**Kick-off: unmanned patrol aircraft**

Coast, forest and fire services want to watch large areas without paying for a crewed aircraft. We will build them a petrol-powered, fixed-wing, unmanned observation aircraft that lands on skids and carries a steerable turret with a day and a thermal camera. We plan 24 a year.

**What it must do**
- Carry 5 kg of payload, turret included, at about 100 km/h for four hours.
- Look all round, and from 15 degrees above level to 100 degrees below, with a steady picture.
- Supply 500 W at 24 V on board, and accept the services' 24 V ground supply.
- Stop its engine on command, and if flight control fails.

**Limits**
- Take-off mass: 75 kg at most, under the customers' permit.
- Span: 4.5 m at most. For the road it goes, in pieces if need be, into a van bay 3.4 m long, 1.2 m wide and 1.1 m high.
- It uses 300 m grass strips. Launching gear may stay on the ground.
- Manoeuvre load: 3.8 g, as for normal-category light aircraft.
- It touches down at up to 1 m/s of sink, and only the skids may touch the ground.
- Rain, salt air, and -10 to +40 °C.

**Who handles it**
Two rangers with hand tools rig it in 20 minutes. Their depots have a bench, a drill and a vice, so wearing parts must come off from outside.

**Money and making**
Materials, bought parts and outside work should stay under 30,000 euros an aircraft, and tooling under 40,000 euros in all. We are a small airframe firm with machining, sheet metal, welding and joinery. Within reach are suppliers for castings, forgings, laminates, moulded and formed plastics, printing, rubber, heat treatment, plating and electronics.

## Design

## What sizes it

I estimate 40 kg dry, but plastic skins may take that to 46 kg, so I size for 59 kg with 13 kg of fuel, and check the heaviest case at the end. The load cases are:

- **Pull-up:** 3.8 × 59 kg × 9.81 = 2.2 kN. Less the wings' own weight, that is 900 N on each wing, 930 mm from the centre.
- **Landing:** 1 m/s, stopped in about 15 mm. For a linear spring the peak is v²/s = 67 m/s², or 7 g.
- **Propeller line:** 8 kW at 7,500 rpm is 10 N m. I design for 20 N m.

## Layout

The turret needs a clear view ahead and no exhaust on its windows. It goes under the nose, and the propeller to the tail.

| Question | Taken | Weighed against | Why that loses |
|---|---|---|---|
| Engine | behind the wing, with a shaft to the tail | at the propeller | 4.8 kg moved 0.78 m aft shifts the balance by 60 mm; about 28 mm is allowed |
| Propeller | 450 mm | 600 mm | on the legs as drawn, ground clearance falls from 108 to 33 mm, and nose-up angle on the skids' heels from 7 to 2 degrees; longer legs add to both, so compare again once their length is set |
| Wing | two panels | one piece | 4 m does not enter a 3.4 m van |
| Skins | formed plastic on plywood | glass and carbon laminate | it saves about 6 kg that the permit does not need, and costs days of hand lay-up |
| Turret drive | direct motors | geared | 0.1 degree of play moves the picture 1.7 m at 1 km |

The tailplane spans 960 mm, so the tail stays on in the van.

## A wing that comes off with one bolt

A 50 × 2.5 tube in 7075-T6 joins the panels. At the root it works alone: 900 N × 780 mm / 4,220 mm³ = 166 MPa. Its sleeve is 54 mm across, which is why the section is 15% thick. At the sleeve's end a 12% wing would be only 50 mm deep.

Past the joiner a bent channel spar takes over: 900 N × 514 mm / 3,250 mm³ = 142 MPa. Without the flat bars inside its flanges it would reach 231 MPa, and a factor of 1.5 on that passes the yield of 6061-T6, 275 MPa. Plywood stiffeners part the thin skins into narrow strips against buckling.

One M6 bolt holds each panel, a 12 mm pin sets its angle, and a plug mates as it slides on.

## Legs that spring, but are still too short

The ball hangs 26 mm above the ground. Three cross tubes in hardened 42CrMo4 are the springs, at an estimated 800 MPa. An equally stiff aluminium tube needs three times the second moment, so 1.3 times the diameter, and would see 800 / 3 × 1.3 = 350 MPa. 6061-T6 yields first.

Each tube bears on rubber in two forks. The forks' bolts run into tapped bars inside the belly, so the skids change from outside. Stainless shoes take the wear. The aircraft takes off from a trolley that stays behind and isn't in the model yet.

## An engine inside a plastic body

The bought flat four sits on six silicone mounts. A shaft-driven fan draws air through its fins. If they shed as much heat as the propeller takes, 5.7 kW, an estimated 0.1 kg/s warms by 57 K. The hot air therefore runs under an aluminium hood and leaves through an aluminium duct, which touches the shells only through a nylon coaming at the belly. Stainless sheet faces the firewall, but the plate over its window is still aluminium and must become stainless.

The 15 mm shaft sees 59 MPa at 20 N m, even on the 12 mm core that a key seat leaves. A flywheel and a soft coupling put the torsional resonance at an estimated 55 Hz. Two firings a turn meet that at 1,650 rpm, below the 2,200 rpm idle.

## Torque on each axis

| Axis | Needs | Has |
|---|---|---|
| Tilt | 1.7 kg × 8 mm off centre = 0.13 N m | 0.5 N m |
| Pan | bearing and slip ring drag, and acceleration | 0.75 N m |
| Flaps | 2.7 N m at full flap and 100 km/h | 1.5 × 47/22.5 = 3.1 N m, by the rod's levers at full flap; at least 9.6 peak |
| Ailerons, elevators, rudder | under 1.5 N m in cruise, estimated | 1.5 N m; 5.2 peak |
| Propeller | 5.7 kW at 7,500 rpm = 7.3 N m | 9 N m; 10 peak |

Flaps use the servo arm's inner hole and a longer horn, so one servo type serves all seven surfaces and the throttle. The turret turns on thin-section ball bearings. A gyro behind the cameras closes both rate loops.

## Making 24 a year

| Pieces | Material | Process and what it asks |
|---|---|---|
| Dome, body shells, wing skins | PC-ABS | thermoformed and routed; body tools need draft |
| Mast bay, tail, control surfaces, intake and servo hatches, fairings | PA12 | sintered without tools; sills, flaps and ailerons are split into lengths |
| Frames, ribs, webs, stiffeners | birch plywood | laser cut, flat, varnished |
| Main spars | 6061-T6 | laser cut, flanges bent |
| Cross tubes and saddles | 42CrMo4 | bent soft, welded, hardened together |
| Duct, hood, shroud, belly hatch | 5052-H32 | laser cut, bent or rolled; duct welded |
| Turret yoke; housings | 6061-T6 | milled; turned |
| Propeller shaft | 42CrMo4 | turned, then ground |
| Tank, about 20 litres | HDPE | rotomoulded in one piece |

Engine, generator, propeller, fan, cameras, motors, servos, radios and autopilot are bought.

## Wires and petrol kept apart

Generator, ignition and fuel pump power runs over the tank on the right and most other leads on the left, through bushed holes. A slip ring feeds the turret. Sealed trays line the tank bay and drain outside. Behind the firewall the fuel hose has a fire sleeve and screwed ends. The autopilot holds in the ignition and pump relay, so the engine stops if it loses power. If it hangs, only a watchdog opens the relay, and that has to be specified.

## Assembly and service

The frames go into the lower shell, then skids, tank, shaft and tail. The upper shell then closes the body. The engine rises through the belly opening and leaves the same way, since its coupling parts sideways. Deck, nose shell, turret, electronics and dome follow, and the wings come last. Plugs are reached through the intake hatches, the surfaces' servos through their own. Four screws free the turret.

## Check against the brief

The model below has neither the longer legs nor a second turret yet. It is released for building only when the legs, the trolley, a stronger generator, a watchdog for the engine relay and the stainless firewall plate are in it, and either the buyer accepts turning or banking for the view or the second turret is in it too.

| Target | Verdict |
|---|---|
| 5 kg payload | met only with trim weights, for which two holes are ready: the turret weighs 3.5 kg, and each kilogram more needs 1.2 kg in the tail |
| 100 km/h, four hours | to be tested; drag is estimated at 90 N against 122 N of thrust, and 15 kg of fuel at 2.4 kg/h gives six hours |
| View | missed above level, and toward the tail down to about 6 degrees below it: the turret pans endlessly and tilts from 20 degrees up to 120 down, but above level the nose covers more and more of the day camera's view, and toward the tail the belly and the middle skid legs hide both cameras' view at level, and the day camera's until it looks down by (185 − 74) / 1,142, or 6 degrees; steadiness to be tested. Question to the buyer: may the aircraft turn or bank to bring these sectors into view? If not, it needs a second turret on its back, whose weight, drag, price and view past masts and fin have to be worked out |
| 24 V, 500 W, ground supply | 500 W missed: the generator is rated at just that, and its controller loses some, so it must be a stronger one; output at low engine speed to be tested. Ground supply met: the socket carries 32 A, and 500 W needs 21 A |
| Engine stop | provided on command and on loss of power, but not yet for a hung autopilot, which needs the watchdog; to be tested |
| 75 kg | met: 46 + 15 fuel + 1.5 more payload + 1.8 trim = 64 kg |
| 4.5 m span | met, 4.01 m |
| Van bay | met, 3.00 × 0.96 × 0.95 m with the wings off; they are 1.9 m long and go beside the body |
| 300 m strip | to be tested; about 200 m estimated at 59 kg, so 200 × (64/59)² = 235 m at 64 kg |
| 3.8 g | met by joiner and spar even at 64 kg, with 993 N on each wing: the joiner sees 184 MPa, and 7075-T6 yields above 450; the spar sees 157 MPa, × 1.5 = 236, under 275; skins and glue joints to be tested |
| 1 m/s touchdown | missed nose-down, and at 64 kg nothing is left even when level: the turret sinks up to 25 × √(64/59) = 26 mm of its 26. The legs must be longer, for which the van bay has 0.15 m of height to spare; their length and tube have to be worked out for a nose-down landing at 64 kg plus any second turret, then tested, and may add weight and drag |
| Wearing parts | met for the skids: they come off from below, and the shoes' rivets drill out; the heel caps are bonded and change with the skids. The tail bearings come off from behind, and the coupling's rubber with the engine. Not shown for the front and middle shaft bearings, whose removal has to be worked out |
| Weather; 20-minute rigging | to be tested |
| Cost | not costed, so quotes must be set against 30,000 euros an aircraft and 40,000 for tooling before release; sintering, plywood and plastic skins serve it |

**Weak spots**
- In a rated landing at 59 kg, legs and nose together let the turret sink an estimated 22 to 25 of its 26 mm. A heavier, harder or nose-down landing puts it on the ground.
- The flap servos have about 15% in hand at their rated torque.
- Trim weights are reached only with propeller and tail off.
- The bare skids and masts make about half the drag.

design.py (build123d, millimetres) builds the pieces and their assembly, and ends with product, the parts list, where each made piece names the folder of its shop programs. Its other words: bodies: what moves as one, the first standing still; joins: how the copies of a body hold; joints: a tree, each at 0 in the pose drawn; loops: pins that close a linkage; cables: drawn only; order: each copy with the way it comes from, and how far; show: about six seconds of the product at work; yearly: how many are made in a year; spec: the ratings, loads, sizes and flows of such a product; drives: what moves each axis; tools: tool points with their payload; balances: it walks, flies, swims or balances. Part 1 of 7:

FILE: design.py
"""P3 ICE: a petrol-powered fixed-wing observation aircraft on skids, with a day and thermal camera turret."""
import math
from bisect import bisect
from functools import cache

from build123d import *

# x runs aft from the nose, the right wing points to +y, and the skids stand on z = 0.

# ---------------------------------------------------------------- body
WALL = 2
BOND = 0.15  # glue line between curved faces
LIP_IN = 4.8  # depth below the skin of a lip's inner face
HULL = [  # x, half width, keel, crown
    (0, 0, 319, 319), (8, 38, 287, 358), (26, 66, 264, 387), (49, 88, 244, 416), (84, 110, 225, 448),
    (130, 129, 211, 482), (175, 141, 203, 508), (225, 149, 200, 529), (290, 154, 199, 546), (393, 156, 200, 553),
    (497, 153, 202, 547), (588, 149, 205, 533), (680, 144, 207, 513), (806, 137, 209, 482), (900, 133, 211, 462),
    (980, 132, 213, 456), (1050, 132, 213, 455), (1116, 132, 189, 455), (1216, 132, 147, 454), (1280, 132, 119, 454),
    (1345, 132, 104, 453), (1640, 132, 104, 453), (1700, 132, 115, 451), (1730, 132, 135, 451), (1746, 132, 168, 450),
    (1758, 132, 205, 450), (1790, 132, 223, 450), (2170, 132, 223, 445), (2475, 120, 223, 443), (2560, 113, 225, 440),
    (2720, 90, 245, 420), (2855, 58, 275, 391), (2900, 45, 288, 378)]
NOSE_SEAM_Z, BODY_SEAM_Z, SHAFT_Z = 319, 307, 333
FULLNESS = [  # x, height of the widest line, fullness above and below it (2 is an ellipse), draft in degrees
    (0, NOSE_SEAM_Z, 2.2, 2.3, 1.5), (1000, NOSE_SEAM_Z, 2.3, 2.4, 1.5), (1110, BODY_SEAM_Z, 2.4, 2.5, 1.5),
    (1345, BODY_SEAM_Z, 2.4, 3, 1.5), (1640, BODY_SEAM_Z, 2.4, 3, 1.5), (1800, BODY_SEAM_Z, 2.4, 2.4, 1.5), (2170, BODY_SEAM_Z, 2.4, 2.4, 1.5),
    (2575, BODY_SEAM_Z, 2.3, 2.2, 1.5), (2780, SHAFT_Z, 2, 2, 0), (2900, SHAFT_Z, 2, 2, 0)]
DOME_Z, DOME_CORNER = 346, 14
BAY_X, BODY_X, CONE_X, CONE_END = 890, 1216, 2475, 2855  # where the sections meet
LIP, SEAM = 14, 0.2
SILL_Z = (303, 366)
SILL_JOINTS = (290, 590)  # the sill is sintered in lengths
DOME_SCREW_X, DOME_SCREW_Z = (130, 350, 560, 800), 356
BAY_PANEL_X, GROOVE_W, GROOVE_DEEP = 950, 1.4, 0.5
BAY_SEAM = [(BAY_X - 5, NOSE_SEAM_Z + 2), (1113, NOSE_SEAM_Z + 2), (BODY_X + 5, 404)]
RIVET_D, RIVET_PITCH = 3.2, 26
RIVET_DEEP, RIVET_OFF = 0.4, 7  # flush heads; their distance from a seam
SPOT_POINT = 118  # on the formed shells each is spotted with a drill of this point
BELLY_RIVET_X, CONE_SEAM_X = (1360, 1640), (2680, 2715)
BELLY_LINE = (1650, 135, 240)  # a panel line down each side of the belly: x, z from and to
CHINE, CONE_BLISTER = (1140, 226, 84, 18, 3), (2790, 368, 96, 20, 5)  # x, z, length, width, height
RECESS_X, RECESS_Z, RECESS_Y = (1083, 1130), (238, 287), -84  # holds the ground socket and the safety switch
SOCKET_AT, SWITCH_AT = (1098, RECESS_Y, 255), (1118, RECESS_Y, 272)
PORT_COVERS = [(305, 290), (497, 290), (862, 290), (992, 366), (2408, 277)]  # x, z
PORT_SIZE, PORT_D = (52, 28), 12
INTAKE_X, INTAKE_Z, INTAKE_LEDGE = (1840, 2058), (322, 412), 13
SCOOP = [(60, 415), (152, 403, 10), (164, 376, 7), (60, 376)]  # its section in y and z
SCOOP_RUN = [(1846, 0), (1905, 0), (1970, 19), (2040, 51)]  # x, and how far the section has sunk into the skin
SCOOP_LIP_X, SCOOP_WALL, SCOOP_KNOB = 1892, 1.5, (2000, 388)  # where the raked mouth ends below
CONE_SCREW_X, CONE_SCREW_TURNS = CONE_X + 10, range(22, 360, 45)
NAV_AERIAL_X, NAV_AERIAL_D = (1002, 1902), 74
FILLER_X, FILLER_HOLE, FILLER_PLATE = 1566, 46, (160, 70)
VENT_X, WHIP_X, PROBE_X, DRAIN_X = 1347, 2016, 531, 1632
AIR_EXIT = (2201, 2343, -67, 67, 4)  # where the exit duct passes the lower shell: x and y from and to, corner radius
LINING_T, COAMING_LAP, STRAP_HIGH = 1.5, 10, 28  # nylon bonded inside the shells: round that opening, and across their seam behind the engine
BILGE_X, BILGE_D, DRAIN_D, VENT_SEAT_D = 1385, 12, 25, 16  # holes in the shells for the nylon that petrol runs through, but for the drain's collar
BILGE_HALF, BILGE_T, LIMBER = 108, 1, (30, 124, 6)  # nylon trays line the tank's bay; y, z and diameter of the holes that join them through the cradles
ENGINE_OPENING = (1812, 2160, 290, 12)  # in the lower shell: from x, to x, up to z, corner radius; the engine is lowered through it
BELLY_X, BELLY_T, BELLY_CORNER = (1802, 2166), 0.8, (20, 11)  # the aluminium hatch laps over it, up to the seam
BELLY_FLAT, BELLY_ARCS, BELLY_GAP = 14, [(190, 21), (80, 46), (47, 23)], 1  # half its section: a flat, then radii and angles with a gap between
BELLY_SCREW_X, BELLY_SCREW_Z = range(1832, 2137, 76), 301
BELLY_INLET = (1816, 1872, 12, [way * run for way in (1, -1) for run in range(22, 95, 18)])  # slots from x, to x, their width and how far round from the keel
TAILPIPE, TAILPIPE_HOLE = (1965, 108, 224, 22), (116, 50)  # x, y, z of its end, diameter; its hole: how far round, diameter
MASTS = {  # x, foot's diameter, sleeve's foot and top diameters, sleeve's foot and top heights, tube, head's diameter, foot and top
    "front": (867, 92, 48, 40, 491, 558, 30, 46, 850, 948),
    "rear": (1142, 64, 34, 29, 468, 500, 22, 35, 664, 755)}
MAST_WALL, MAST_SCREW, MAST_BEAD = 1.5, 9.5, 0.58  # a bead rings the front sleeve, this far up it

# ---------------------------------------------------------------- frames
PLY, BULKHEAD_T, FACING_T = 6, 4, 0.4  # frames; the wall between tank and avionics; stainless sheet on the firewall
FRAME_X = {"tank": 1232, "wing front": 1425, "wing rear": 1503, "fire": 1794, "baffle": 2068.2, "engine bay": 2160, "bearing": 2430}
SIDE_BAR, SIDE_BAR_Y = (3, 25), 128.9  # flat bar across the seam of the shells; its outer face
NOSE_BAR, NOSE_BAR_X = (15, 20, 2), (560, 1310)  # an angle on each side carries the deck through the mast bay to the side longeron: width, height, wall
NOSE_BOLT_X, NOSE_BOLT_Y, SPLICE_X, SPLICE_Z = (580, 660, 760, 840), 117.4, (1248, 1270, 1292), 312.5
KEEL_LAP = (852, 275)  # under them the mast bay's lip runs on into the nose shell: to x, up to z
BAY_WINDOW = (-75, 75, 275, 436, 50)  # in the frame that takes the front legs' load into the mast bay's flanks: y and z from and to, corner radius
BAY_FRAME_T, BAY_RIM_L, KEEL_RIB_Z = 2.5, 8, (230, 160)  # that frame, its window's rim, and the top of a rib that runs aft from it along the keel
STAY, STAY_ENDS = (10, 1), [(630, 131, 348), (1130, 92, 408)]  # a tube on each side, clear of the tray, hangs the nose from that frame
STAY_LAP, STAY_SEAT, STAY_VENT = 60, 2.5, 6  # how long it lies in the sill's groove; the wall round it; the hole in its socket's floor
TOP_TUBE, TOP_TUBE_AT = (12, 1), (48, 415)
LOOM_AT, LOOM_HOLE = (74, 411), 20  # over the tank: power on the right, signals on the left
FUEL_LINE_AT, HOSE_HOLE = (-68, 333), 8  # y and z where it passes the firewall
WALL_WINDOW, WALL_PLATE_T = (-47, 47, 259, 360), 2  # in the firewall; its plate comes out aft with pump and header tank
WALL_PLATE = (-53, 53, 244, 375, 4)  # y and z from and to, corner radius
WALL_PLATE_SCREWS = [(way * y, z) for y, z in ((30, 250), (30, 369)) for way in (1, -1)]
BAFFLE_Z, FAN_HOLE = 393, 162.4  # the baffle frame's lower edge; the fan ring's seat in the engine bay frame
TRIM_HOLES = [(-48, 268), (48, 268)]  # in the bearing frame, for the weights that trim a heavier payload
DECK_Z, DECK_X = 325, (50, 872)
NOSE_FRAME_X = (180, 445, 700)
TANK_SIDE = [(1244, 176, 36), (1320, 142, 60), (1716, 142, 44), (1716, 402, 36), (1517, 402, 36), (1517, 316, 10),
             (1417, 316, 10), (1417, 402, 36), (1244, 402, 36)]  # x, z, corner radius; about 20 litres
TANK_W, TANK_R, TANK_WALL, NECK_D, NECK_BORE, NECK_TOP = 204, 32, 3, 36, 25, 454
TANK_VENT, TANK_FEED, TANK_DRAIN = (1290, 0, 402), (1716, 0, 215), (DRAIN_X, 0, 142)
TANK_LINK, TANK_LINK_Z = [(1315, -30, 402), (1625, -30, 402)], 433  # a hose over the wing's notch joins the air in both humps
TANK_PAD, DRAIN_BOSS = 4, (14, 12, 10)  # rubber between tank and frames takes up shrinkage and swelling; the valve's boss: its hole, height and thread
TANK_STRAP_X, TANK_STRAP, TANK_BEAM_T = (1345, 1662), (20, 1.2), 5  # near each end the tank is strapped down on a beam in its tray
BARB_D, PICK_UP_HIGH = 3.2, 20  # for 3 x 5 fuel hose

# ---------------------------------------------------------------- wing
WING_Z, WING_THICK, WING_CAMBER, WING_WALL = 347, 0.15, 0.02, 1.2
WING_PLAN = [(132, 1330, 450), (2000, 1456, 224)]  # y, leading edge, chord
ROOT_Y, TIP_Y = 150, 1660
HINGE_X, HINGE_Z, SHROUD = 1630, 352, 9  # the skins end SHROUD ahead of the hinge
RIB_Y, RIB_T, ROOT_RIB_T = (ROOT_Y, 285, 416, 640, 898, 1150, 1398, 1654), 4, 9
REAR_SPAR_X = 1596
NOSE_STRIP, NOSE_STRIP_T = 9, 1  # how far behind the leading edge it ends: bonded to both skins, it closes the torsion box
SPAR_WEB_T, WEB_BAYS = 3, ("Third", "Fourth", "Fifth", "Sixth", "Seventh")  # outboard of the sleeve, webs tie both skins to the spar
SPAR_X, SPAR_Z, SPAR_T, SPAR_R, SPAR_END = 1499, 353.5, 2, 5, 1700
SPAR_DEPTH, SPAR_FLANGE = (50, 25), (22, 13)  # at the root and at the end
SPAR_CAP, SPAR_CAP_END = (10, 4), 1000  # flat bars bonded inside the flanges, where the wing bends most
SPAR_SADDLE = (30, 125)  # height and length of the blocks that take the spar's load into the sleeve
SADDLE_FIN, SADDLE_HOOP = 3, (2, 5, 4)  # their fins carry the skins: thickness; the hoops that hold these round the sleeve: wall, width, count
STIFFENERS = {  # x, and y from and to: plywood on edge parts both skins into strips 33 wide
    "First": (1400, ROOT_Y, RIB_Y[4] + RIB_T), "Second": (1433, ROOT_Y, RIB_Y[6] + RIB_T), "Third": (1466, RIB_Y[2] + RIB_T + 0.1, TIP_Y),
    "Fourth": (1529, ROOT_Y, TIP_Y), "Fifth": (1563, ROOT_Y, TIP_Y)}
STIFFENER_T, STIFFENER_BAR, STIFFENER_PITCH, HALVING = 2, 6, 60, 12  # bars are left round its windows; it is halved into each rib this deep
RIB_HOLE_X, RIB_HOLE_D = (1378, 1417, 1450, 1482), 20
JOINER_X, JOINER_Z, JOINER, JOINER_HALF = 1467, 355, (50, 2.5), 416
PLUG = [(12, -7), (21.95, -7), (22.45, -6.5), (22.45, 6.5), (21.95, 7), (12, 7)]  # radius, height: bonded in the joiner
SLEEVE, WING_BOLT_Y = (54, 1.9), 350
WING_PIN_X, WING_PIN = 1578, (12, 30)
WING_PLUG_X, WING_PLUG_D = 1545, 18
SURFACES = {"inner flap": (152, 516), "outer flap": (516, 880), "inner aileron": (920, 1289), "outer aileron": (1289, 1657)}
HINGE_Y, HINGE_W, HINGE_TUBE = (160, 516, 1289, 1649), 8, (8, 1)  # flaps and ailerons are sintered in halves
POD_Y, POD_Z, POD_SPLIT, POD_SEAM = 900, 285, 1604, 1412
POD = [(1331, 1.5), (1345, 8), (1380, 14), (1440, 17), (1600, 17), (1670, 14), (1720, 7), (1736, 3)]  # x, radius
POD_KEEL = (1622, 96, 14, 11)  # a blister under its tail: x, length, width, height
PYLON_Y, PYLON_W, PYLON_Z, PYLON_X, PYLON_STUDS = 1400, 18, 289, (1424, 1632), (1470, 1580)
ROOT_PANEL = [(1283, 300, 60), (1283, 436, 70), (1745, 436, 80), (1834, 318, 12), (1780, 290, 30), (1700, 240, 60), (1320, 240, 30)]
ROOT_PANEL_SPLIT, PANEL_T = 1634, 1.3
TIP_LIGHTS = {"strobe": (1506, 20), "position": (1563, 60)}  # x, length
LIGHT_FAIRINGS = {"strobe": (-10, 36, 12, 4), "position": (26, 32, 10, 3.5)}  # ahead of one, behind the other: place, length, width, height
TIP_RISE, LIGHT_Z = 10, 361
PITOT_Y, PITOT_D, PITOT_OUT, PITOT_SEAT = 1740, 8, 110, 30  # on the right tip, in clean air
ROOT_SCREWS = [(1352, 141), (1364, 141), (1378, 141)]  # x, y: heads on the stub's nose
WEB, TIP_WEB_X, SURFACE_BAYS = 1.2, (1522, 1595), 4  # webs inside the sintered pieces

# ---------------------------------------------------------------- tail
TAIL_Z, TAIL_WALL = 332, 1.2
TAIL_PLAN, TAIL_THICK = [(70, 2507, 272), (480, 2551, 199)], 0.15
TAIL_TIP_Y, ELEVATOR_X, ELEVATOR_Y = 450, 2690, (102, 448)
FIN_PLAN, FIN_THICK = [(390, 2526, 302), (715, 2753, 174)], 0.125  # z, leading edge, chord
FIN_TOP, RUDDER_FOOT, RUDDER_LEAN = 682, (2734, 0, 416), 23
TAIL_SPAR, TAIL_SPAR_AHEAD, TAIL_DOWEL, TAIL_DOWEL_AHEAD = (12, 1.5), 27, (8, 40), 125
TAIL_PIN_D, KNUCKLE, TAIL_LEAD_AHEAD = 4, 10, 96
PIN_GRIP, TIP_SCREW_X, CAP_SCREW_X, TIP_FLOOR = 6, 2625, 2768, 3  # one screw holds each tip; under it the hinge pin stands out for pliers
TAIL_SPAR_Y, FIN_SPAR_RUN = (52, 470), (-44, 292)
TAIL_DOWEL_Y, FIN_DOWEL_RUN = (92, 132), (-66, -26)
ELEVATOR_KNUCKLES, RUDDER_KNUCKLES = (108, 442), (16, 272)  # along the hinge
CAP_TOP, CAP_END, BEACON_X, BEACON_D = 719, 2952, 2812, 60
KEEL_FIN = [(108, 2578, 124), (189, 2643, 80)]  # distance from the shaft, leading edge, chord
CANTED_FIN, CANT = [(98, 2690, 159), (300, 2749, 92)], 48.5
KEEL_TONGUE, CANTED_TONGUE, LOWER_FIN_THICK = 85, 45, 0.075  # how near to the shaft their tongues reach

# ---------------------------------------------------------------- servo linkages of the seven surfaces
LINK, ARM = 82, 34  # a parallelogram: pushrod and arm
FLAP_ARM, FLAP_HORN = 26, 48  # a flap's rod takes the arm's inner hole and a longer horn
SERVO_CASE, SERVO_AXIS, SERVO_WINDOW = (40, 20, 38), 10, 10.3
SERVO_TOP, SERVO_EAR = 10.5, 20.5  # from the pushrod's plane
SERVO_HOLES = [(x, z) for x in (-14, 34) for z in (-5, 5)]
HATCH_X, HATCH_Y, HATCH_Z = (-22, 42), (-62, 20), (-12.5, -10.5)  # from the servo's axis and the pushrod's plane
HATCH_HOLES = [(x, y) for x in (-15, 35) for y in (-56, 14)]
BAY_RIM, HATCH_LEDGE, PILOT = 4, 12, 2.3
BALL_W, HORN_T, ROD_END, ROD_GRIP = 6, 5, 21, 8
FLAP_LINK_Y, AILERON_LINK_Y = (RIB_Y[k] + RIB_T + BAY_RIM - HATCH_Y[0] for k in (2, 5))
ELEVATOR_LINK_Y, RUDDER_LINK, FLAP_RAKE = 330, 125, 15

# ---------------------------------------------------------------- skids
TRACK, RUNNER, LEG, LEG_BEND = 700, (18, 2), (22, 1), 45
FRONT_LEG_WALL = 1.2  # the front legs are the stiffest, to hold the nose up
SADDLE_D, SADDLE_L, SADDLE_BORE = 22, 36, 18.2  # steel sleeves round the runner, welded to the legs
SHOE_W, SHOE_T, SHOE_RAMP, SHOE_TAB = 12, 1.5, (15, 8), 12  # stainless wear strips under the saddles: a ramp's angle and run, the riveted ends
RUNNER_Z = SADDLE_D / 2 + SHOE_T
RUNNER_X, RUNNER_TOE, RUNNER_RISE, RUNNER_BEND = (868, 1988), 66, 33, 70
RUNNER_CAP = [(9.4, -20), (11, -20), (11, 2), (10, 3), (0, 3), (0, 0), (9.1, 0), (9.1, -19.5)]  # radius, height: bonded on the runner's heel, which lands first
TOE_CAP = [(9.4, -28), (12, -28), (12, -24), (10.6, -23), (10.6, 2), (9.6, 3), (0, 3), (0, 0), (9.1, 0), (9.1, -27.5)]
TOE_PIN = (6, 3.5, -24)  # diameter, height over the collar, place
SKID_POST_Y, SKID_BOLT_HOLE, SKID_CLEARANCE = 45, 5.5, 10
LEG_END, LEG_COPE = 5, 22.1  # each leg ends this near to the runner's axis, and is coped to its saddle
FORK_Y, FORK, FORK_SLOT, SKID_PAD = 66, (34, 32), 3, 6  # each tube lies on rubber in two forks, pinned on its neutral axis: their size, the pin's travel
SKID_NUT = (5, 8, 5)  # DIN 985: thread, flats, height; it is low, so the pin passes its locking ring and still clears the belly
NUT_BAR = (12, 110, 8)  # tapped, and bonded on each hard point, so the skids come off from outside
LEGS = {  # x and z of the cross tube, y where it turns down, knee, foot's x
    "front": (1039, 176, 95, (955, 285, 104), 919),
    "middle": (1467, 85, 285, None, 1467),
    "rear": (1777, 195, 95, (1884, 322, 70), 1902)}
HARD_POINT_Z = {"front": 232, "middle": 121, "rear": 242}  # where the nut bars sit

# ---------------------------------------------------------------- turret: x along the tilt axis, lenses toward -y
TURRET_AT, TURRET_R, TURRET_PAN, TURRET_TILT = (325, 0, 143), 117, 7, 14
DRUM_HALF, CHEEK_X, BALL_WALL = 77, 79, 2
WELL_D, WELL_Z = 220, 197
LENSES = {"day": (21, 26, 35), "thermal": (-21, 32, 42)}  # degrees above the line of sight, window's and bezel's radius
BENCH = (92, 186, 8)  # the plate that carries both cameras
GYRO, GYRO_Y = (24, 16, 12), 84  # on the bench, behind the cameras
SHELL_SCREW_X = 38
BALL_SEAL, SPLIT_GAP, SPLIT_FLANGE = (50, 2), 0.8, 4  # an O-ring on each trunnion; a gasket 1 thick between the shells' flanges
BORE_PLUG, BALL_LEAD = (8, 0.8, 15.6), 3  # rubber closes each trunnion's bore: its length, its ribs' squeeze and its flange; the lead that passes one
SIDE_WELL, SEAL_HUB = (36.5, 54.5), (25.2, 29, 46.5)  # the shells close round the motor: the well's radius and floor; the seal's seat: radii, inner face
BALL_LINES = (52, 1, 0.5)  # a panel line round the day lens: radius, width, depth
BALL_DIMPLES = (66, (-5, 15, 35))  # flush screw heads along the drum's edges: x, degrees above the line of sight
ARM_X, ARM_T, ARM_R, ARM_NECK = 81, 10, 40, 36
BRIDGE_Z, BRIDGE_T, BRIDGE_R = 121, 8, 33
SMALL_BEARING, LARGE_BEARING = (30, 42, 7), (50, 65, 7)  # thin-section 6806 and 6810
TILT_MOTOR, PAN_MOTOR = (60, 43, 33, 4.5), (70, 51, 40, 5)  # outside, stator's bore, rotor's bore, end winding
STACK, TILT_STACK_X, PAN_STACK_Z, PAN_BEARING_Z = 10, 63, 150, (136, 172)
CAP_Z, RING_Z, RING_T, RING_PCD = 168, 203, 4, 150
DECK_SEAL = (4, 1.4)  # its thickness, and how far the pan cap presses it back
HOLLOW, ENCODER_PCD = 14, 22
STEM_TOP, TRUNNION_END, SPIGOT_D = 179, 88, 17  # where the encoder rings sit, each on a spigot
DOWEL, TRUNNION_DOWEL_Y, ARM_DOWEL_Y = (3, 10), 13, 5  # dowels line up the tilt axis
TILT_RANGE = (-20, 120)  # degrees below level
STOP_PIN, STOP_BORE, STOP_PIN_X = (5, 26), 4.98, 72  # the tilt stops: two pins pressed into the encoder's trunnion, flush with its bore
STOP_POST_AT, STOP_BUFFER_D = (0, -29), 11  # just past each end of the tilt range one of them meets a third in the arm, sleeved in rubber
TRUNNION = [(7, 46), (24.5, 46), (25, 46.5), (25, 52), (18.5, 52), (18.5, 63), (16.48, 63), (16.48, 81), (15, 81), (15, 87.5),
            (14.5, TRUNNION_END), (8.49, TRUNNION_END), (8.49, 90), (8, 90.5), (7, 90.5)]  # radius, x
TILT_CUP = [(30.03, 56.5), (30.5, 56), (34.5, 56), (35, 56.5), (35, 81), (22, 81), (22, 79), (28.6, 79), (28.6, 73), (30.03, 73)]
PAN_STEM = [(7, 129), (29.5, 129), (30, 129.5), (30, 133), (26.5, 133), (26.5, 136), (25, 136), (25, 143), (22, 143), (22, 150),
            (19.98, 150), (19.98, 161), (16.5, 161), (16.5, 172), (15, 172), (15, 178.5), (14.5, STEM_TOP), (8.49, STEM_TOP), (8.49, 181), (8, 181.5),
            (7, 181.5)]  # radius, z
PAN_HOUSING = [(30.5, 134), (44, 134), (45, 135), (45, 168), (35.5, 168), (35.03, 167.5), (35.03, 150), (33.6, 150), (33.6, 143.5),
               (32.51, 143), (32.51, 136), (30.5, 136)]
PAN_CAP = [(19.5, 166), (34.5, 166), (34.97, 166.5), (34.97, 168), (45, 168), (45, 202.5), (44.5, 203), (36, 203), (36, 179),
           (21.4, 179), (21.01, 178.6), (21.01, 172), (19.5, 172)]
PAN_PCD, TILT_PCD, READER_R = 80.5, 65, 29.5
PAN_LEAD_Y, PAN_LEAD_Z, TILT_LEAD = 56, 163, (0, 25.3)  # where the motors' leads come out

# ---------------------------------------------------------------- engine and shaft line ahead of the bright ring
ENGINE_BUFFER, ENGINE_BUFFER_AT, ENGINE_PLATE_T = (25, 20, 6, 7.5), (72, 50), 5  # a buffer: diameter, height, thread and its depth
WALL_FACE = FRAME_X["fire"] + PLY + FACING_T
ENGINE_X = WALL_FACE + ENGINE_BUFFER[1] + ENGINE_PLATE_T
CRANKCASE_X, CRANKCASE_HALF, CRANKCASE_TOP = (1872, 2065), 40, 47
ENGINE_LEG, CYLINDER_X, CYLINDER_STAGGER, CYLINDER_TOP = 47, (1925, 2005), 4, 112
FIN_HALF, FIN_Y, BARREL_D, PLUG_RISE = 38, range(62, CYLINDER_TOP, 6), 44, 40  # the plugs point up into the intake hatches' openings
CARB_X, THROTTLE_Z, EXHAUST_Y, EXHAUST_Z, SILENCER_Z = 1955, 397, 50, 298, 262
SILENCER = (48, 1886, 2060)  # each can: diameter, from x, to x; they end ahead of the coupling
CLIP_X, CLIP_Z, CLIP_AXIS, CLIP_REACH = 1895, 388, 6.3, 12.5  # the fuel hose's P-clip stands on a boss: how high it holds the hose, and how far from its screw
FUEL_HOSE, HOSE_END = 8, (11, 16, 7)  # over its fire sleeve; a swaged end with a nut M8 x 1: across flats, length, thread's depth
SHROUD_X, SHROUD_Z, SHROUD_TOP, SHROUD_HALF, SHROUD_T, SHROUD_R = 1877, 292, 388, 118, 0.8, 2  # its front flap, its deck's top, its rear wall's top
SHROUD_WINDOW, SHROUD_SCREWS = (28, 65, 108), [(x, y) for x in (1900, 2036) for y in (-26, 26)]  # under each cylinder: half length, y from and to
SEAL_T, SEAL_LAP, SEAL_Y = 2, 9, 128  # rubber flaps close the gap that the engine needs to move
STEADY_HALF, STEADY_REACH, STEADY_HIGH, STEADY_T, STEADY_BUFFER_Y, STEADY_BORE = 92, 118, 56, 3, 105, 46  # the engine's rear mount
STEADY_EAR = (9, 10)  # its ends taper to clear the hood: half height, corner radius
STEADY_X = CRANKCASE_X[1] + SHROUD_T
STEADY_DEEP = FRAME_X["engine bay"] - ENGINE_BUFFER[1] - STEADY_X
STEADY_SCREWS = [(y, z) for y in (-31, 31) for z in (-17, 17)]
ROTOR_FLAT = 5  # from the axis to the flat on the crankshaft's nose
COUPLING_X, COUPLING_D, COUPLING_HUB = (2075, 2108, 2135), 76, 36  # front, the face where its halves part, rear
FLYWHEEL = [(21.02, 2088), (70.5, 2088), (71, 2088.5), (71, 2105.5), (70.5, 2106), (67, 2106), (67, 2090), (21.02, 2090)]  # radius, x: a cup round the ring
FLYWHEEL_PILOT, FLYWHEEL_PCD = 42, 56
FAN_X, FAN_D, FAN_HUB, FAN_BLADES = 2194, 158, (64, 2182, 2204, 2217), (10, 32, 32)  # the hub's cup and its ends, the clamp's end; count, chord and angle
HOOD_X, HOOD_T, HOOD_FOOT = (2075, 2159.8), 0.5, 306.5  # an aluminium arch between the hot air and the upper shell
HOOD_BENDS, HOOD_SCREW_X, HOOD_SCREW_Z = ((346, 45), (434, 83)), (2085, 2124), 314  # z and radius of its shoulders and its ridge
DUCT_X, DUCT_T, FAN_RING_BORE = (2204, 2340), 0.6, 161  # welded aluminium: it leads the hot air from the fan out through the belly
DUCT_R, DUCT_LEAN, DUCT_FLOOR, DUCT_BEND, DUCT_GAP = 86.6, 14, 224, 1, 0.05  # an arch about the shaft, on legs that lean in
DUCT_SLOTS = (2209, 2332, 10, range(-52, 53, 13))  # in its floor: from x, to x, their width and y
SPIDER_T, SPIDER_HUB, SPIDER_ARM = 3, 70, 12  # carries the front bearing on the engine bay frame
SPIDER_FEET = [(way * y, z) for y, z in ((87, 29), (65, -65)) for way in (1, -1)]  # from the shaft
SHAFT_D, SHAFT_PLAY, SHAFT_X, PILOT_D = 15, 0.04, (2109, 2895, 2932.5), 10  # front end, shoulder, the end of the propeller's pilot
KEY, KEY_DEEP, HUB_KEYWAY, KEY_X = (5, 20), 3, 9.8, (2087, 2123, 2207, 2878)  # DIN 6885 A: crankshaft, coupling's hub, fan, propeller hub
CIRCLIP = (14.3, 1.1)  # DIN 471: the groove's diameter and width
GUARD, GUARD_X = (28, 1.2), 2500  # a tube in the tail cone keeps the leads off the shaft
SHAFT_BEARING, TAIL_BEARING_X = (15, 35, 11), 2838  # 6202
MID_BEARING_X = 2427.5  # it floats in its housing, as the body grows more than the shaft
MID_HOUSING = [(15, 2422), (21.5, 2422), (22, 2422.5), (22, 2436), (33, 2436), (33, 2440.5), (32.5, 2441), (18, 2441), (17.52, 2440.5),
               (17.52, 2425), (15, 2425)]  # radius, x
SHAFT_SEATS = [  # from x, to x, diameter: two bearings are pressed on; those in the tail and the hub slide
    (2153, 2167, SHAFT_D), (2426, 2440, SHAFT_D), (TAIL_BEARING_X, SHAFT_X[1], 14.99)]
TAIL_RING = [(15, 2835), (23.5, 2835), (24, 2835.5), (24, 2855), (57.5, 2855), (53, 2884), (50.5, 2884), (50.5, 2860), (18, 2860),
             (17.5, 2859.5), (17.5, 2838), (15, 2838)]
PROP_HUB = [(8, 2860), (10.6, 2860), (10.6, 2861), (14, 2861), (14, 2886), (27.5, 2886), (28, 2886.5), (28, 2896), (7.5, 2896), (7.5, 2860.5)]
TAIL_RING_PCD, RETAINER_PCD, PROP_PCD = 82, 56, 38
PROP_X, PROP_HUB_L, PROP_HUB_D, BACKPLATE_T, PRESSURE_T = 2914, 30, 54, 3, 4
BLADE = [(18, 26, 48, 0.42), (48, 34, 52, 0.3), (85, 54, 44, 0.16), (120, 56, 34, 0.12), (160, 48, 27.5, 0.1), (200, 32, 23, 0.1),
         (225, 12, 21, 0.12)]  # radius, chord, blade angle, thickness over chord
SPINNER = [(2886, 51), (2915, 46), (2951, 34), (2974, 23), (2993, 11), (3000, 5)]  # x, radius
SKIRT_R, SKIRT_SCREW_X, SKIRT_SEAT = 47.5, 2892, 49.7  # the spinner sits on its backplate's rim, where four screws take the starter's torque

# ---------------------------------------------------------------- electrics
SMALL_BUFFER = (15, 15, 4, 5.5)
TRAY_X, TRAY_HALF, TRAY_T = (455, 850), 108, 3
TRAY_Z = DECK_Z + PLY + SMALL_BUFFER[1]
TRAY_FEET = [(x, y) for x in (467, 838) for y in (-60, 60)]
UNITS = {  # length, width, height; places on the tray
    "Autopilot": ((94, 44, 30), [(660, 0)]), "Video encoder": ((80, 54, 22), [(535, -72)]),
    "Video radio": ((96, 60, 26), [(775, -70)]), "Command radio": ((76, 50, 20), [(655, -72)]),
    "Turret drive": ((70, 50, 18), [(535, 0)]), "Servo regulator": ((60, 30, 16), [(780, -16), (780, 20)]),
    "Generator controller": ((90, 56, 30), [(772, 72)])}
UNIT_EAR, TRAY_HOLE, CABLE_HOLE = 5, (592, -26), 12  # from a unit's end to its screw; where the probe's lead comes up
BOARD_AT, BOARD_SIZE, BOARD_HOLES, STANDOFF = (590, 68), (150, 66, 1.6), [(x, y) for x in (-70, 0, 70) for y in (-28, 28)], 8
INLETS = {"battery": (-57, 12), "switch": (8, 18), "run": (18.5, 20), "generator": (50, 21)}  # keyed sockets on the power board
OUTLETS = {name: (15 * k - 60, -20) for k, name in enumerate((
    "Video encoder", "Command radio", "Autopilot", "Video radio", "servo rail A", "servo rail B", "Turret drive", "Fuel pump", "Ignition module"))}
BATTERY, BATTERY_X = (66, 170, 56), 140
WALL_UNITS = {"Fuel pump": ((56, 30, 30), (0, 278)), "Header tank": ((70, 44, 48), (0, 324))}  # on the tank's side of the firewall's plate: size, y and z
IGNITION = ((60, 36, 28), (0, 421))  # on the engine's side of the firewall, in the incoming air
TAIL_PLUG_AT = (CONE_X + 20, 0, 416)  # mates as the tail slides on


# ================================================================ shapes that many pieces use
def sin(degrees):
    return math.sin(math.radians(degrees))


def cos(degrees):
    return math.cos(math.radians(degrees))


def block(x0, x1, y0, y1, z0, z1):
    return Solid.make_box(abs(x1 - x0), abs(y1 - y0), abs(z1 - z0), Plane((min(x0, x1), min(y0, y1), min(z0, z1))))


def rod(a, b, d):
    way = Vector(b) - Vector(a)
    return Solid.make_cylinder(d / 2, way.length, Plane(Vector(a), z_dir=way))


def aim(point, way):
    """A place at the point, with its z along the way."""
    return Location(Plane(Vector(point), z_dir=Vector(way)))


def peg(place, d, low, high):
    return place * rod((0, 0, low), (0, 0, high), d)


def cut(*tools):
    add(list(tools), mode=Mode.SUBTRACT)


def keep(tool):
    add(tool, mode=Mode.INTERSECT)


def circle_of(pcd, count, first=0):
    return [(pcd / 2 * cos(first + k * 360 / count), pcd / 2 * sin(first + k * 360 / count)) for k in range(count)]


def filleted(corners, closed=True):
    """Lines and arcs through corners (point, radius)."""
    points, edges, marks = [Vector(p) for p, _ in corners], [], []
    for k, (p, (_, r)) in enumerate(zip(points, corners)):
        if not r:
            marks.append((p, p))
            continue
        a, b = (points[k - 1] - p).normalized(), (points[(k + 1) % len(points)] - p).normalized()
        half = a.get_angle(b) / 2
        run = r * cos(half) / sin(half)
        marks.append((p + a * run, p + b * run))
        edges.append(Edge.make_three_point_arc(p + a * run, p + (a + b).normalized() * (r / sin(half) - r), p + b * run))
    ends = zip(marks, marks[1:] + marks[:closed])
    return Wire(edges + [Edge.make_line(m[1], n[0]) for m, n in ends if (m[1] - n[0]).length > 1e-6])


def outline(corners):
    """A flat face from corners (u, v) or (u, v, radius)."""
    face = Face(filleted([((c[0], c[1]), c[2] if len(c) > 2 else 0) for c in corners]))
    return face if face.normal_at().Z > 0 else -face


def oblong(u0, u1, v0, v1, r):
    return [(u0, v0, r), (u1, v0, r), (u1, v1, r), (u0, v1, r)]


def across(corners, y0, y1):
    """An outline in x and z, drawn out along y."""
    return Solid.extrude(Plane.XZ.offset(-y0) * outline(corners), (0, y1 - y0, 0))


def upright(corners, z0, z1):
    return Solid.extrude(Plane.XY.offset(z0) * outline(corners), (0, 0, z1 - z0))


def half_section(profile):
    """What a lathe sees: (radius, height) about z."""
    return Plane.XZ * outline(profile)


def other_hand(piece):
    with BuildPart() as part:
        add(piece)
        mirror(about=Plane.XZ, mode=Mode.REPLACE)
    return part.part


def tube(size, length):
    with BuildPart() as part:
        with BuildSketch():
            Circle(size[0] / 2)
            Circle(size[0] / 2 - size[1], mode=Mode.SUBTRACT)
        extrude(amount=length)
    return part.part


def glide(table, u):
    """The row at u, on curves that pass through the table's rows and never overshoot them."""
    us = [row[0] for row in table]
    k = min(max(bisect(us, u) - 1, 0), len(us) - 2)

    def rate(i):
        return [(q - p) / (us[i + 1] - us[i]) for p, q in zip(table[i][1:], table[i + 1][1:])]

    def slope(i):
        if i in (0, len(us) - 1):
            return rate(min(i, len(us) - 2))
        return [2 * p * q / (p + q) if p * q > 0 else 0 for p, q in zip(rate(i - 1), rate(i))]

    h = us[k + 1] - us[k]
    t = (u - us[k]) / h
    return [(1 + 2 * t) * (1 - t) ** 2 * a + t * (1 - t) ** 2 * h * p + t * t * (3 - 2 * t) * b + t * t * (t - 1) * h * q
            for a, b, p, q in zip(table[k][1:], table[k + 1][1:], slope(k), slope(k + 1))]


# ---------------------------------------------------------------- the body's surface, at any depth below the skin
@cache
def hull_lines(inset):
    """Side, keel and crown as fine lines of (x, value, slope)."""
    table = [(math.sqrt(x), *rest) for x, *rest in HULL]
    lines = [[(inset, v, way * math.pi / 2)] for v, way in zip(HULL[0][1:], (1, -1, 1))]
    for k in range(1, 4001):
        u = table[-1][0] * k / 4000
        for line, way, v, ahead in zip(lines, (1, -1, 1), glide(table, u), glide(table, u + 1e-4)):
            slope = math.atan2(ahead - v, 2e-4 * u)
            line.append((u * u + way * inset * math.sin(slope), v - way * inset * math.cos(slope), slope))
    return lines


def hull_row(x, inset):
    row = []
    for line in hull_lines(inset):
        k = min(max(bisect(line, (x,)), 1), len(line) - 1)
        (a, p, _), (b, q, _) = line[k - 1], line[k]
        row.append(p + (q - p) * (x - a) / (b - a))
    return (*row, *glide(FULLNESS, x))


@cache
def stations():
    """Where the loft has sections: 32 apart, and gradually closer where the outline turns."""
    lines = hull_lines(0)
    runs = [max(math.dist(line[k][:2], line[k - 1][:2]) for line in lines) for k in range(30, len(lines[0]))]
    turns = [max(abs(line[k][2] - line[k - 1][2]) for line in lines) for k in range(30, len(lines[0]))]
    steps = [max(min(32, 0.15 * run / (turn + 1e-9)), 5) for run, turn in zip(runs, turns)]
    for order in (range(len(steps)), range(len(steps))[::-1]):
        for before, k in zip(order, order[1:]):
            steps[k] = min(steps[k], steps[before] + 0.2 * runs[k])
    xs, gone = [0.15], 0
    for (x, _, _), run, step in zip(lines[0][30:], runs, steps):
        gone += run / step
        if gone >= 1:
            xs.append(x)
            gone -= 1
    return xs + [xs[-1] + 30]


def hull_point(x, turn, inset=0):
    """turn: 0 on the right side, 90 on the crown, 270 on the keel."""
    half, keel, crown, mid, above, below, draft = hull_row(x, inset)
    high, n = (crown - mid, above) if sin(turn) >= 0 else (mid - keel, below)
    r = (abs(cos(turn)) ** n + abs(sin(turn)) ** n) ** (-1 / n)
    return Vector(x, (half - sin(draft) * high * r * abs(sin(turn))) * r * cos(turn), mid + high * r * sin(turn))


def hull_section(x, inset, side=0):
    half, keel, crown, mid, _, _, draft = hull_row(x, inset)
    edges = []
    for way, high in ((1, crown - mid), (-1, mid - keel)):
        points = [hull_point(x, way * 9 * k, inset) for k in range(21)]
        ends = [Vector(0, -sin(draft), way * end) * (high * math.pi / 20) for end in (1, -1)]
        edges.append(Edge.make_spline(points, ends, parameters=list(range(21)), scale=False))
    return Wire([edges[side < 0], Edge.make_line((x, -half, mid), (x, half, mid))] if side else edges)


@cache
def hull(x0, x1, inset=0, side=0):
    """The solid body from before x0 to past x1, less a skin as thick as inset; side 1 or -1 gives what is above or below its widest line."""
    xs = stations()
    xs = xs[max(bisect(xs, x0) - 4, 0):bisect(xs, x1) + 3]
    return Solid.make_loft([hull_section(x + inset * max(0, 1 - x / 60), inset, side) for x in xs])


def half_shell(x0, x1, side):
    return (hull(x0, x1, 0, side) & between(x0, x1)) - hull(x0, x1, WALL, side)


def between(x0, x1, z0=0, z1=700):
    return block(x0, x1, -300, 300, z0, z1)


@cache
def layer(x0, x1, outer, inner, z0=0, z1=700):
    """What lies between two depths below the skin, from x0 to x1."""
    return (hull(x0, x1, outer) & between(x0, x1, z0, z1)) - hull(x0, x1, inner)


def skin_at(x, turn, inset=0):
    """A place on the skin: z points outward and x aft."""
    aft = hull_point(x + 0.5, turn, inset) - hull_point(x - 0.5, turn, inset)
    around = hull_point(x, turn + 0.2, inset) - hull_point(x, turn - 0.2, inset)
    return Location(Plane(hull_point(x, turn, inset), x_dir=aft, z_dir=around.cross(aft)))


def turn_at(x, z, side=1):
    low, high = -90, 90
    for _ in range(24):
        low, high = ((low + high) / 2, high) if hull_point(x, (low + high) / 2).Z < z else (low, (low + high) / 2)
    return low if side > 0 else 180 - low


def flank_at(x, z, side=1, inset=0):
    """The place on the skin at that height, moved in by inset."""
    return skin_at(x, turn_at(x, z, side)) * Pos(0, 0, -inset)


def rivets(places):
    return [peg(place, RIVET_D, -RIVET_DEEP, 2) for place in places]


def spots(places):
    r = RIVET_D / 2
    point = half_section([(0, -RIVET_DEEP - r * cos(SPOT_POINT / 2) / sin(SPOT_POINT / 2)), (r, -RIVET_DEEP), (r, 2), (0, 2)])
    return [place * Solid.revolve(point, 360, Axis.Z) for place in places]


def blister(place, long, wide, high):
    """A rounded swelling on a skin; its foot lies 3 under it."""
    rows = [(-3, 1), (0.4 * high, 0.9), (0.8 * high, 0.62), (high, 0.25)]
    return place * Solid.make_loft([Pos(0, 0, z) * Wire.make_ellipse(size * long / 2, size * wide / 2) for z, size in rows])


# ---------------------------------------------------------------- aerofoils: x along the chord, y along the span
def plan_at(plan, y):
    (y0, *a), (y1, *b) = plan
    return [p + (q - p) * (y - y0) / (y1 - y0) for p, q in zip(a, b)]


def ordinate(plan, thick, camber, x, y, side):
    """Height of a NACA four-digit section above its chord line, with a trailing edge 1.2 thick."""
    nose, chord = plan_at(plan, y)
    u = min(max((x - nose) / chord, 0), 1)
    half = 5 * thick * (0.2969 * math.sqrt(u) - 0.126 * u - 0.3516 * u ** 2 + 0.2843 * u ** 3 - 0.1036 * u ** 4)
    mean = camber * (1 - ((u - 0.4) / (0.4 if u < 0.4 else 0.6)) ** 2)
    return chord * (mean + side * half) + side * 0.6 * u


def foil_section(plan, thick, camber, y, inset=0, side=0, flat=1):
    """flat squeezes the thickness. An inner section ends at 84% of the chord."""
    nose, chord = plan_at(plan, y)
    edges, tails = [], []
    for way in (1, -1):
        def at(s):
            return Vector(nose + chord * s * s, y, flat * ordinate(plan, thick, camber, nose + chord * s * s, y, way))
        points = [Vector(nose + inset, y, 0)]
        for k in range(1, 17):
            s = k / 16 * (math.sqrt(0.84) if inset > 0 else 1)
            along = (at(s) - at(s - 1e-4)).normalized()
            points.append(at(s) + Vector(along.Z, 0, -along.X) * (way * inset))
        ends = [Vector(0, 0, points[1].Z), points[-1] - points[-2]]
        edges.append(Edge.make_spline(points, ends, parameters=list(range(17)), scale=False))
        tails.append(points[-1])
    if side:
        tail = tails[side < 0]
        foot = Vector(tail.X, y, 0)
        return Wire([edges[side < 0], Edge.make_line(tail, foot), Edge.make_line(foot, (nose + inset, y, 0))])
    return Wire([edges[0], Edge.make_line(*tails), edges[1]])


def foil(plan, thick, camber, y0, y1, inset=0, side=0):
    return Solid.make_loft([foil_section(plan, thick, camber, y, inset, side) for y in (y0, y1)], ruled=True)


def wing(y0, y1, inset=0, side=0):
    return Pos(0, 0, WING_Z) * foil(WING_PLAN, WING_THICK, WING_CAMBER, y0, y1, inset, side)


def wing_section(y, inset=0, flat=1):
    return Pos(0, 0, WING_Z) * foil_section(WING_PLAN, WING_THICK, WING_CAMBER, y, inset, flat=flat)


def wing_z(x, y, side):
    return WING_Z + ordinate(WING_PLAN, WING_THICK, WING_CAMBER, x, y, side)


def wedge(ends, inset=0):
    """A control surface about its hinge, the y axis. ends: two of (y, nose radius, chord, trailing edge's z)."""
    wires = []
    for y, r, chord, drop in ends:
        slope, turn = math.degrees(math.asin((r - 0.6) / chord)), math.degrees(math.atan2(drop, chord))
        reach = math.hypot(chord, drop) - (inset / sin(slope) if inset else 0)
        r -= inset
        top, low, tip = Vector(r * sin(slope), y, r * cos(slope)), Vector(r * sin(slope), y, -r * cos(slope)), Vector(reach, y, 0.6)
        edges = [Edge.make_three_point_arc(top, (-r, y, 0), low), Edge.make_line(low, (reach, y, -0.6)),
                 Edge.make_line((reach, y, -0.6), tip), Edge.make_line(tip, top)]
        wires.append(Wire(edges).rotate(Axis.Y, -turn))
    return Solid.make_loft(wires, ruled=True)


# ================================================================ body
DOME_SCREWS = [flank_at(x, DOME_SCREW_Z, side) for x in DOME_SCREW_X for side in (1, -1)] + [skin_at(BAY_X - 7, t) for t in (58, 122)]
CONE_SCREWS = [skin_at(CONE_SCREW_X, turn) for turn in CONE_SCREW_TURNS]
PORTS = [flank_at(x, z, side) for x, z in PORT_COVERS for side in (1, -1)]
INTAKE_SCREWS = [flank_at(x, z, side) for side in (1, -1) for x in (INTAKE_X[0] + 7, INTAKE_X[1] - 7) for z in (INTAKE_Z[0] + 12, INTAKE_Z[1] - 14)]
BILGE = skin_at(BILGE_X, 270)

NAV_AERIALS = [skin_at(x, 90) for x in NAV_AERIAL_X]
VENT, WHIP, PROBE, DRAIN = skin_at(VENT_X, 90), skin_at(WHIP_X, 90), skin_at(PROBE_X, 270), skin_at(DRAIN_X, 270)
WING_HOLES = [(JOINER_X, JOINER_Z, SLEEVE[0] + 0.2), (WING_PLUG_X, JOINER_Z, 10)]  # x, z, diameter
DOME_SIDE = [(-10, DOME_Z + SEAM), (BAY_X - SEAM, DOME_Z + SEAM, DOME_CORNER), (BAY_X - SEAM, 700), (-10, 700)]


def both_flanks(points):
    return [flank_at(x, z, side) for x, z in points for side in (1, -1)]


def body_rivets(way):
    """Of the upper shell (way 1) or the lower: along their seam behind the engine, and round both ends."""
    seam = both_flanks((x, BODY_SEAM_Z + way * RIVET_OFF) for x in range(2190, CONE_X - 30, 2 * RIVET_PITCH))
    return seam + [skin_at(x, way * turn) for x in (BODY_X + RIVET_OFF, CONE_X - RIVET_OFF) for turn in range(9, 180, 18)]


NOSE_RIVETS = both_flanks((x, NOSE_SEAM_Z - RIVET_OFF) for x in range(278, BAY_X - 20, 2 * RIVET_PITCH)) + both_flanks((PROBE_X, z) for z in range(225, 301, 25))
UPPER_RIVETS, LOWER_RIVETS = body_rivets(1), body_rivets(-1) + both_flanks((x, z) for x in BELLY_RIVET_X for z in (126, 150, 190, 225))


def holes_in(places, d, x0=-1, x1=3000):
    return [peg(place, d, -8, 3) for place in places if x0 < place.position.X < x1]


def insert_bosses(places):
    """Bosses behind a lip, each with its hole for a heat-set M4 insert."""
    add([peg(place, 11, -11, -LIP_IN + 1) for place in places])
    cut(*[peg(place, 5, -12, 0) for place in places])


def mast_screws(name):
    """The four screws that come up from below into a mast's foot: the places of their heads."""
    x = MASTS[name][0]
    return [(x + dx, dy, round(hull_point(x, 90).Z) - 10) for dx in (-MAST_SCREW, MAST_SCREW) for dy in (-MAST_SCREW, MAST_SCREW)]


def mast_holes(name):
    x, _, z = mast_screws(name)[0]
    return [rod((MASTS[name][0], 0, z - 5), (MASTS[name][0], 0, z + 25), 9)] + [peg(Pos(*p), 3.4, -5, 25) for p in mast_screws(name)]


def skid_bolt_holes(name, d=SKID_BOLT_HOLE):
    x, z = LEGS[name][:2]
    return [rod((x, y, z), (x, y, HARD_POINT_Z[name] + 2), d) for y in (-SKID_POST_Y, SKID_POST_Y)]


def stay_place(side):
    """At the stay's front end: z runs along it, x lies level and to the right."""
    front, rear = (Vector(x, side * y, z) for x, y, z in STAY_ENDS)
    return Location(Plane(front, x_dir=Vector(0, 0, 1).cross(rear - front), z_dir=rear - front))


STAY_L, STAY_BORE = round(math.dist(*STAY_ENDS)), STAY[0] + 2 * BOND
BAY_FRAME_X = LEGS["front"][0] + 16
STAY_SOCKET = STAY_L * (STAY_ENDS[1][0] - BAY_FRAME_X) / (STAY_ENDS[1][0] - STAY_ENDS[0][0])  # its depth from the frame's face


def make_dome():
    with BuildPart() as part:
        add(hull(-1, BAY_X - SEAM, 0) & across(DOME_SIDE, -300, 300))
        cut(hull(-1, BAY_X - SEAM, WALL))
        cut(*holes_in(DOME_SCREWS, 4.5), *mast_holes("front"))
    return part.part


def make_nose_shell():
    with BuildPart() as part:
        add(half_shell(-1, BAY_X - SEAM, -1))
        cut(peg(Pos(TURRET_AT), WELL_D + 0.3, 0, 150), *holes_in(PORTS, PORT_D, x1=BAY_X), *holes_in([PROBE], 8), *spots(NOSE_RIVETS))
    return part.part


@cache
def sill():
    """The band between dome and nose shell, with a lip inside each."""
    with BuildPart() as part:
        corner = block(-5, BAY_X - SEAM, -200, 200, NOSE_SEAM_Z + SEAM, DOME_Z + 0.6 * DOME_CORNER) - Pos(SEAM, 0, -SEAM) * across(DOME_SIDE, -300, 300)
        add(hull(0, BAY_X, 0) & corner)
        cut(hull(0, BAY_X, WALL) & between(BAY_X - LIP - SEAM, BAY_X + 5))
        add(hull(0, BAY_X, WALL + BOND) & between(2 * LIP, BAY_X - LIP - 0.5, *SILL_Z))
        cut(hull(0, BAY_X, LIP_IN))
        insert_bosses(DOME_SCREWS[:-2])
        cut(*rivets(flank_at(x, NOSE_SEAM_Z + 8, side) for x in range(330, BAY_X - 20, 2 * RIVET_PITCH) for side in (1, -1)))
    return part.part


def sill_length(x0, x1, y0):
    with BuildPart() as part:
        add(sill())
        keep(block(x0, x1, y0, 200, 0, 600))
    return part.part


def make_bow_sill():
    return sill_length(-5, SILL_JOINTS[0], -200)


@cache
def make_right_front_sill():
    return sill_length(*SILL_JOINTS, 0)


@cache
def make_right_rear_sill():
    """With a block that stands on the deck; the stay is bonded in its groove, which opens inboard."""
    r = STAY_BORE / 2
    seat = stay_place(1) * upright(oblong(-r, 30, -40, r + STAY_SEAT, 1), 0, STAY_LAP)
    with BuildPart() as part:
        add(sill_length(SILL_JOINTS[1], BAY_X, 0))
        add(seat & hull(0, BAY_X, LIP_IN - 1) & between(0, BAY_X, z0=DECK_Z + PLY + BOND))
        cut(stay_place(1) * upright(oblong(-4 * r, r, -r, r, r), -1, STAY_LAP + 1))
    return part.part


def make_left_front_sill():
    return other_hand(make_right_front_sill())


def make_left_rear_sill():
    return other_hand(make_right_rear_sill())


def make_turret_well():
    with BuildPart() as part:
        r, top = WELL_D / 2, DECK_Z
        revolve(half_section([(r - 1.5, WELL_Z), (r, WELL_Z, 1), (r, top), (r - 9, top), (r - 9, top - 2), (r - 1.5, top - 8)]), Axis.Z)
    return part.part


NOSE_BAR_Y = SIDE_BAR_Y - SIDE_BAR[0]


def nose_bar_section(side, gap=0, out=0):
    """In y and z; out opens it toward the skin."""
    wide, high, wall = NOSE_BAR
    y0, y1, z0, z1 = NOSE_BAR_Y - wide - gap, NOSE_BAR_Y + gap + out, DECK_Z - high - gap, DECK_Z + gap
    web, flange = NOSE_BAR_Y - wall - gap, DECK_Z - wall - gap
    return [(side * y, z) for y, z in ((y0, z1), (y0, flange), (web, flange), (web, z0), (y1, z0), (y1, z1))]


def nose_bar(side, gap=0):
    return Solid.extrude(Plane.YZ.offset(NOSE_BAR_X[0]) * outline(nose_bar_section(side, gap)), (NOSE_BAR_X[1] - NOSE_BAR_X[0], 0, 0))


def bay_frame():
    """With its rim and the keel's rib; all of it is larger than the mast bay."""
    (y0, y1, z0, z1, r), x, t = BAY_WINDOW, BAY_FRAME_X, BAY_FRAME_T
    with BuildPart() as part:
        add(between(x, x + t))
        extrude(Plane.YZ.offset(x) * outline(oblong(y0 - t, y1 + t, z0 - t, z1 + t, r + t)), amount=BAY_RIM_L)
        extrude(Plane.YZ.offset(x) * outline(oblong(*BAY_WINDOW)), amount=BAY_RIM_L, mode=Mode.SUBTRACT)
        add(across([(x, 100), (BODY_X, 100), (BODY_X, KEEL_RIB_Z[1]), (x, KEEL_RIB_Z[0])], -t / 2, t / 2))
    return part.part


def stay_socket(side):
    """Behind the mast bay's frame, and out to the flank."""
    r = STAY_BORE / 2 + STAY_SEAT
    return stay_place(side) * upright(oblong(-side * r, side * 40, -r, r, r), 0, STAY_L + STAY_SEAT) & between(BAY_FRAME_X + 1, BODY_X)


def stay_bore(side):
    r, mouth, end = STAY_BORE / 2, STAY_L - STAY_SOCKET, STAY_L + STAY_SEAT + 1
    profile = [(0, mouth - 1.5), (r + 1.5, mouth - 1.5), (r, mouth + 1.5), (r, STAY_L), (STAY_VENT / 2, STAY_L), (STAY_VENT / 2, end), (0, end)]
    return stay_place(side) * Solid.revolve(half_section(profile), 360, Axis.Z)
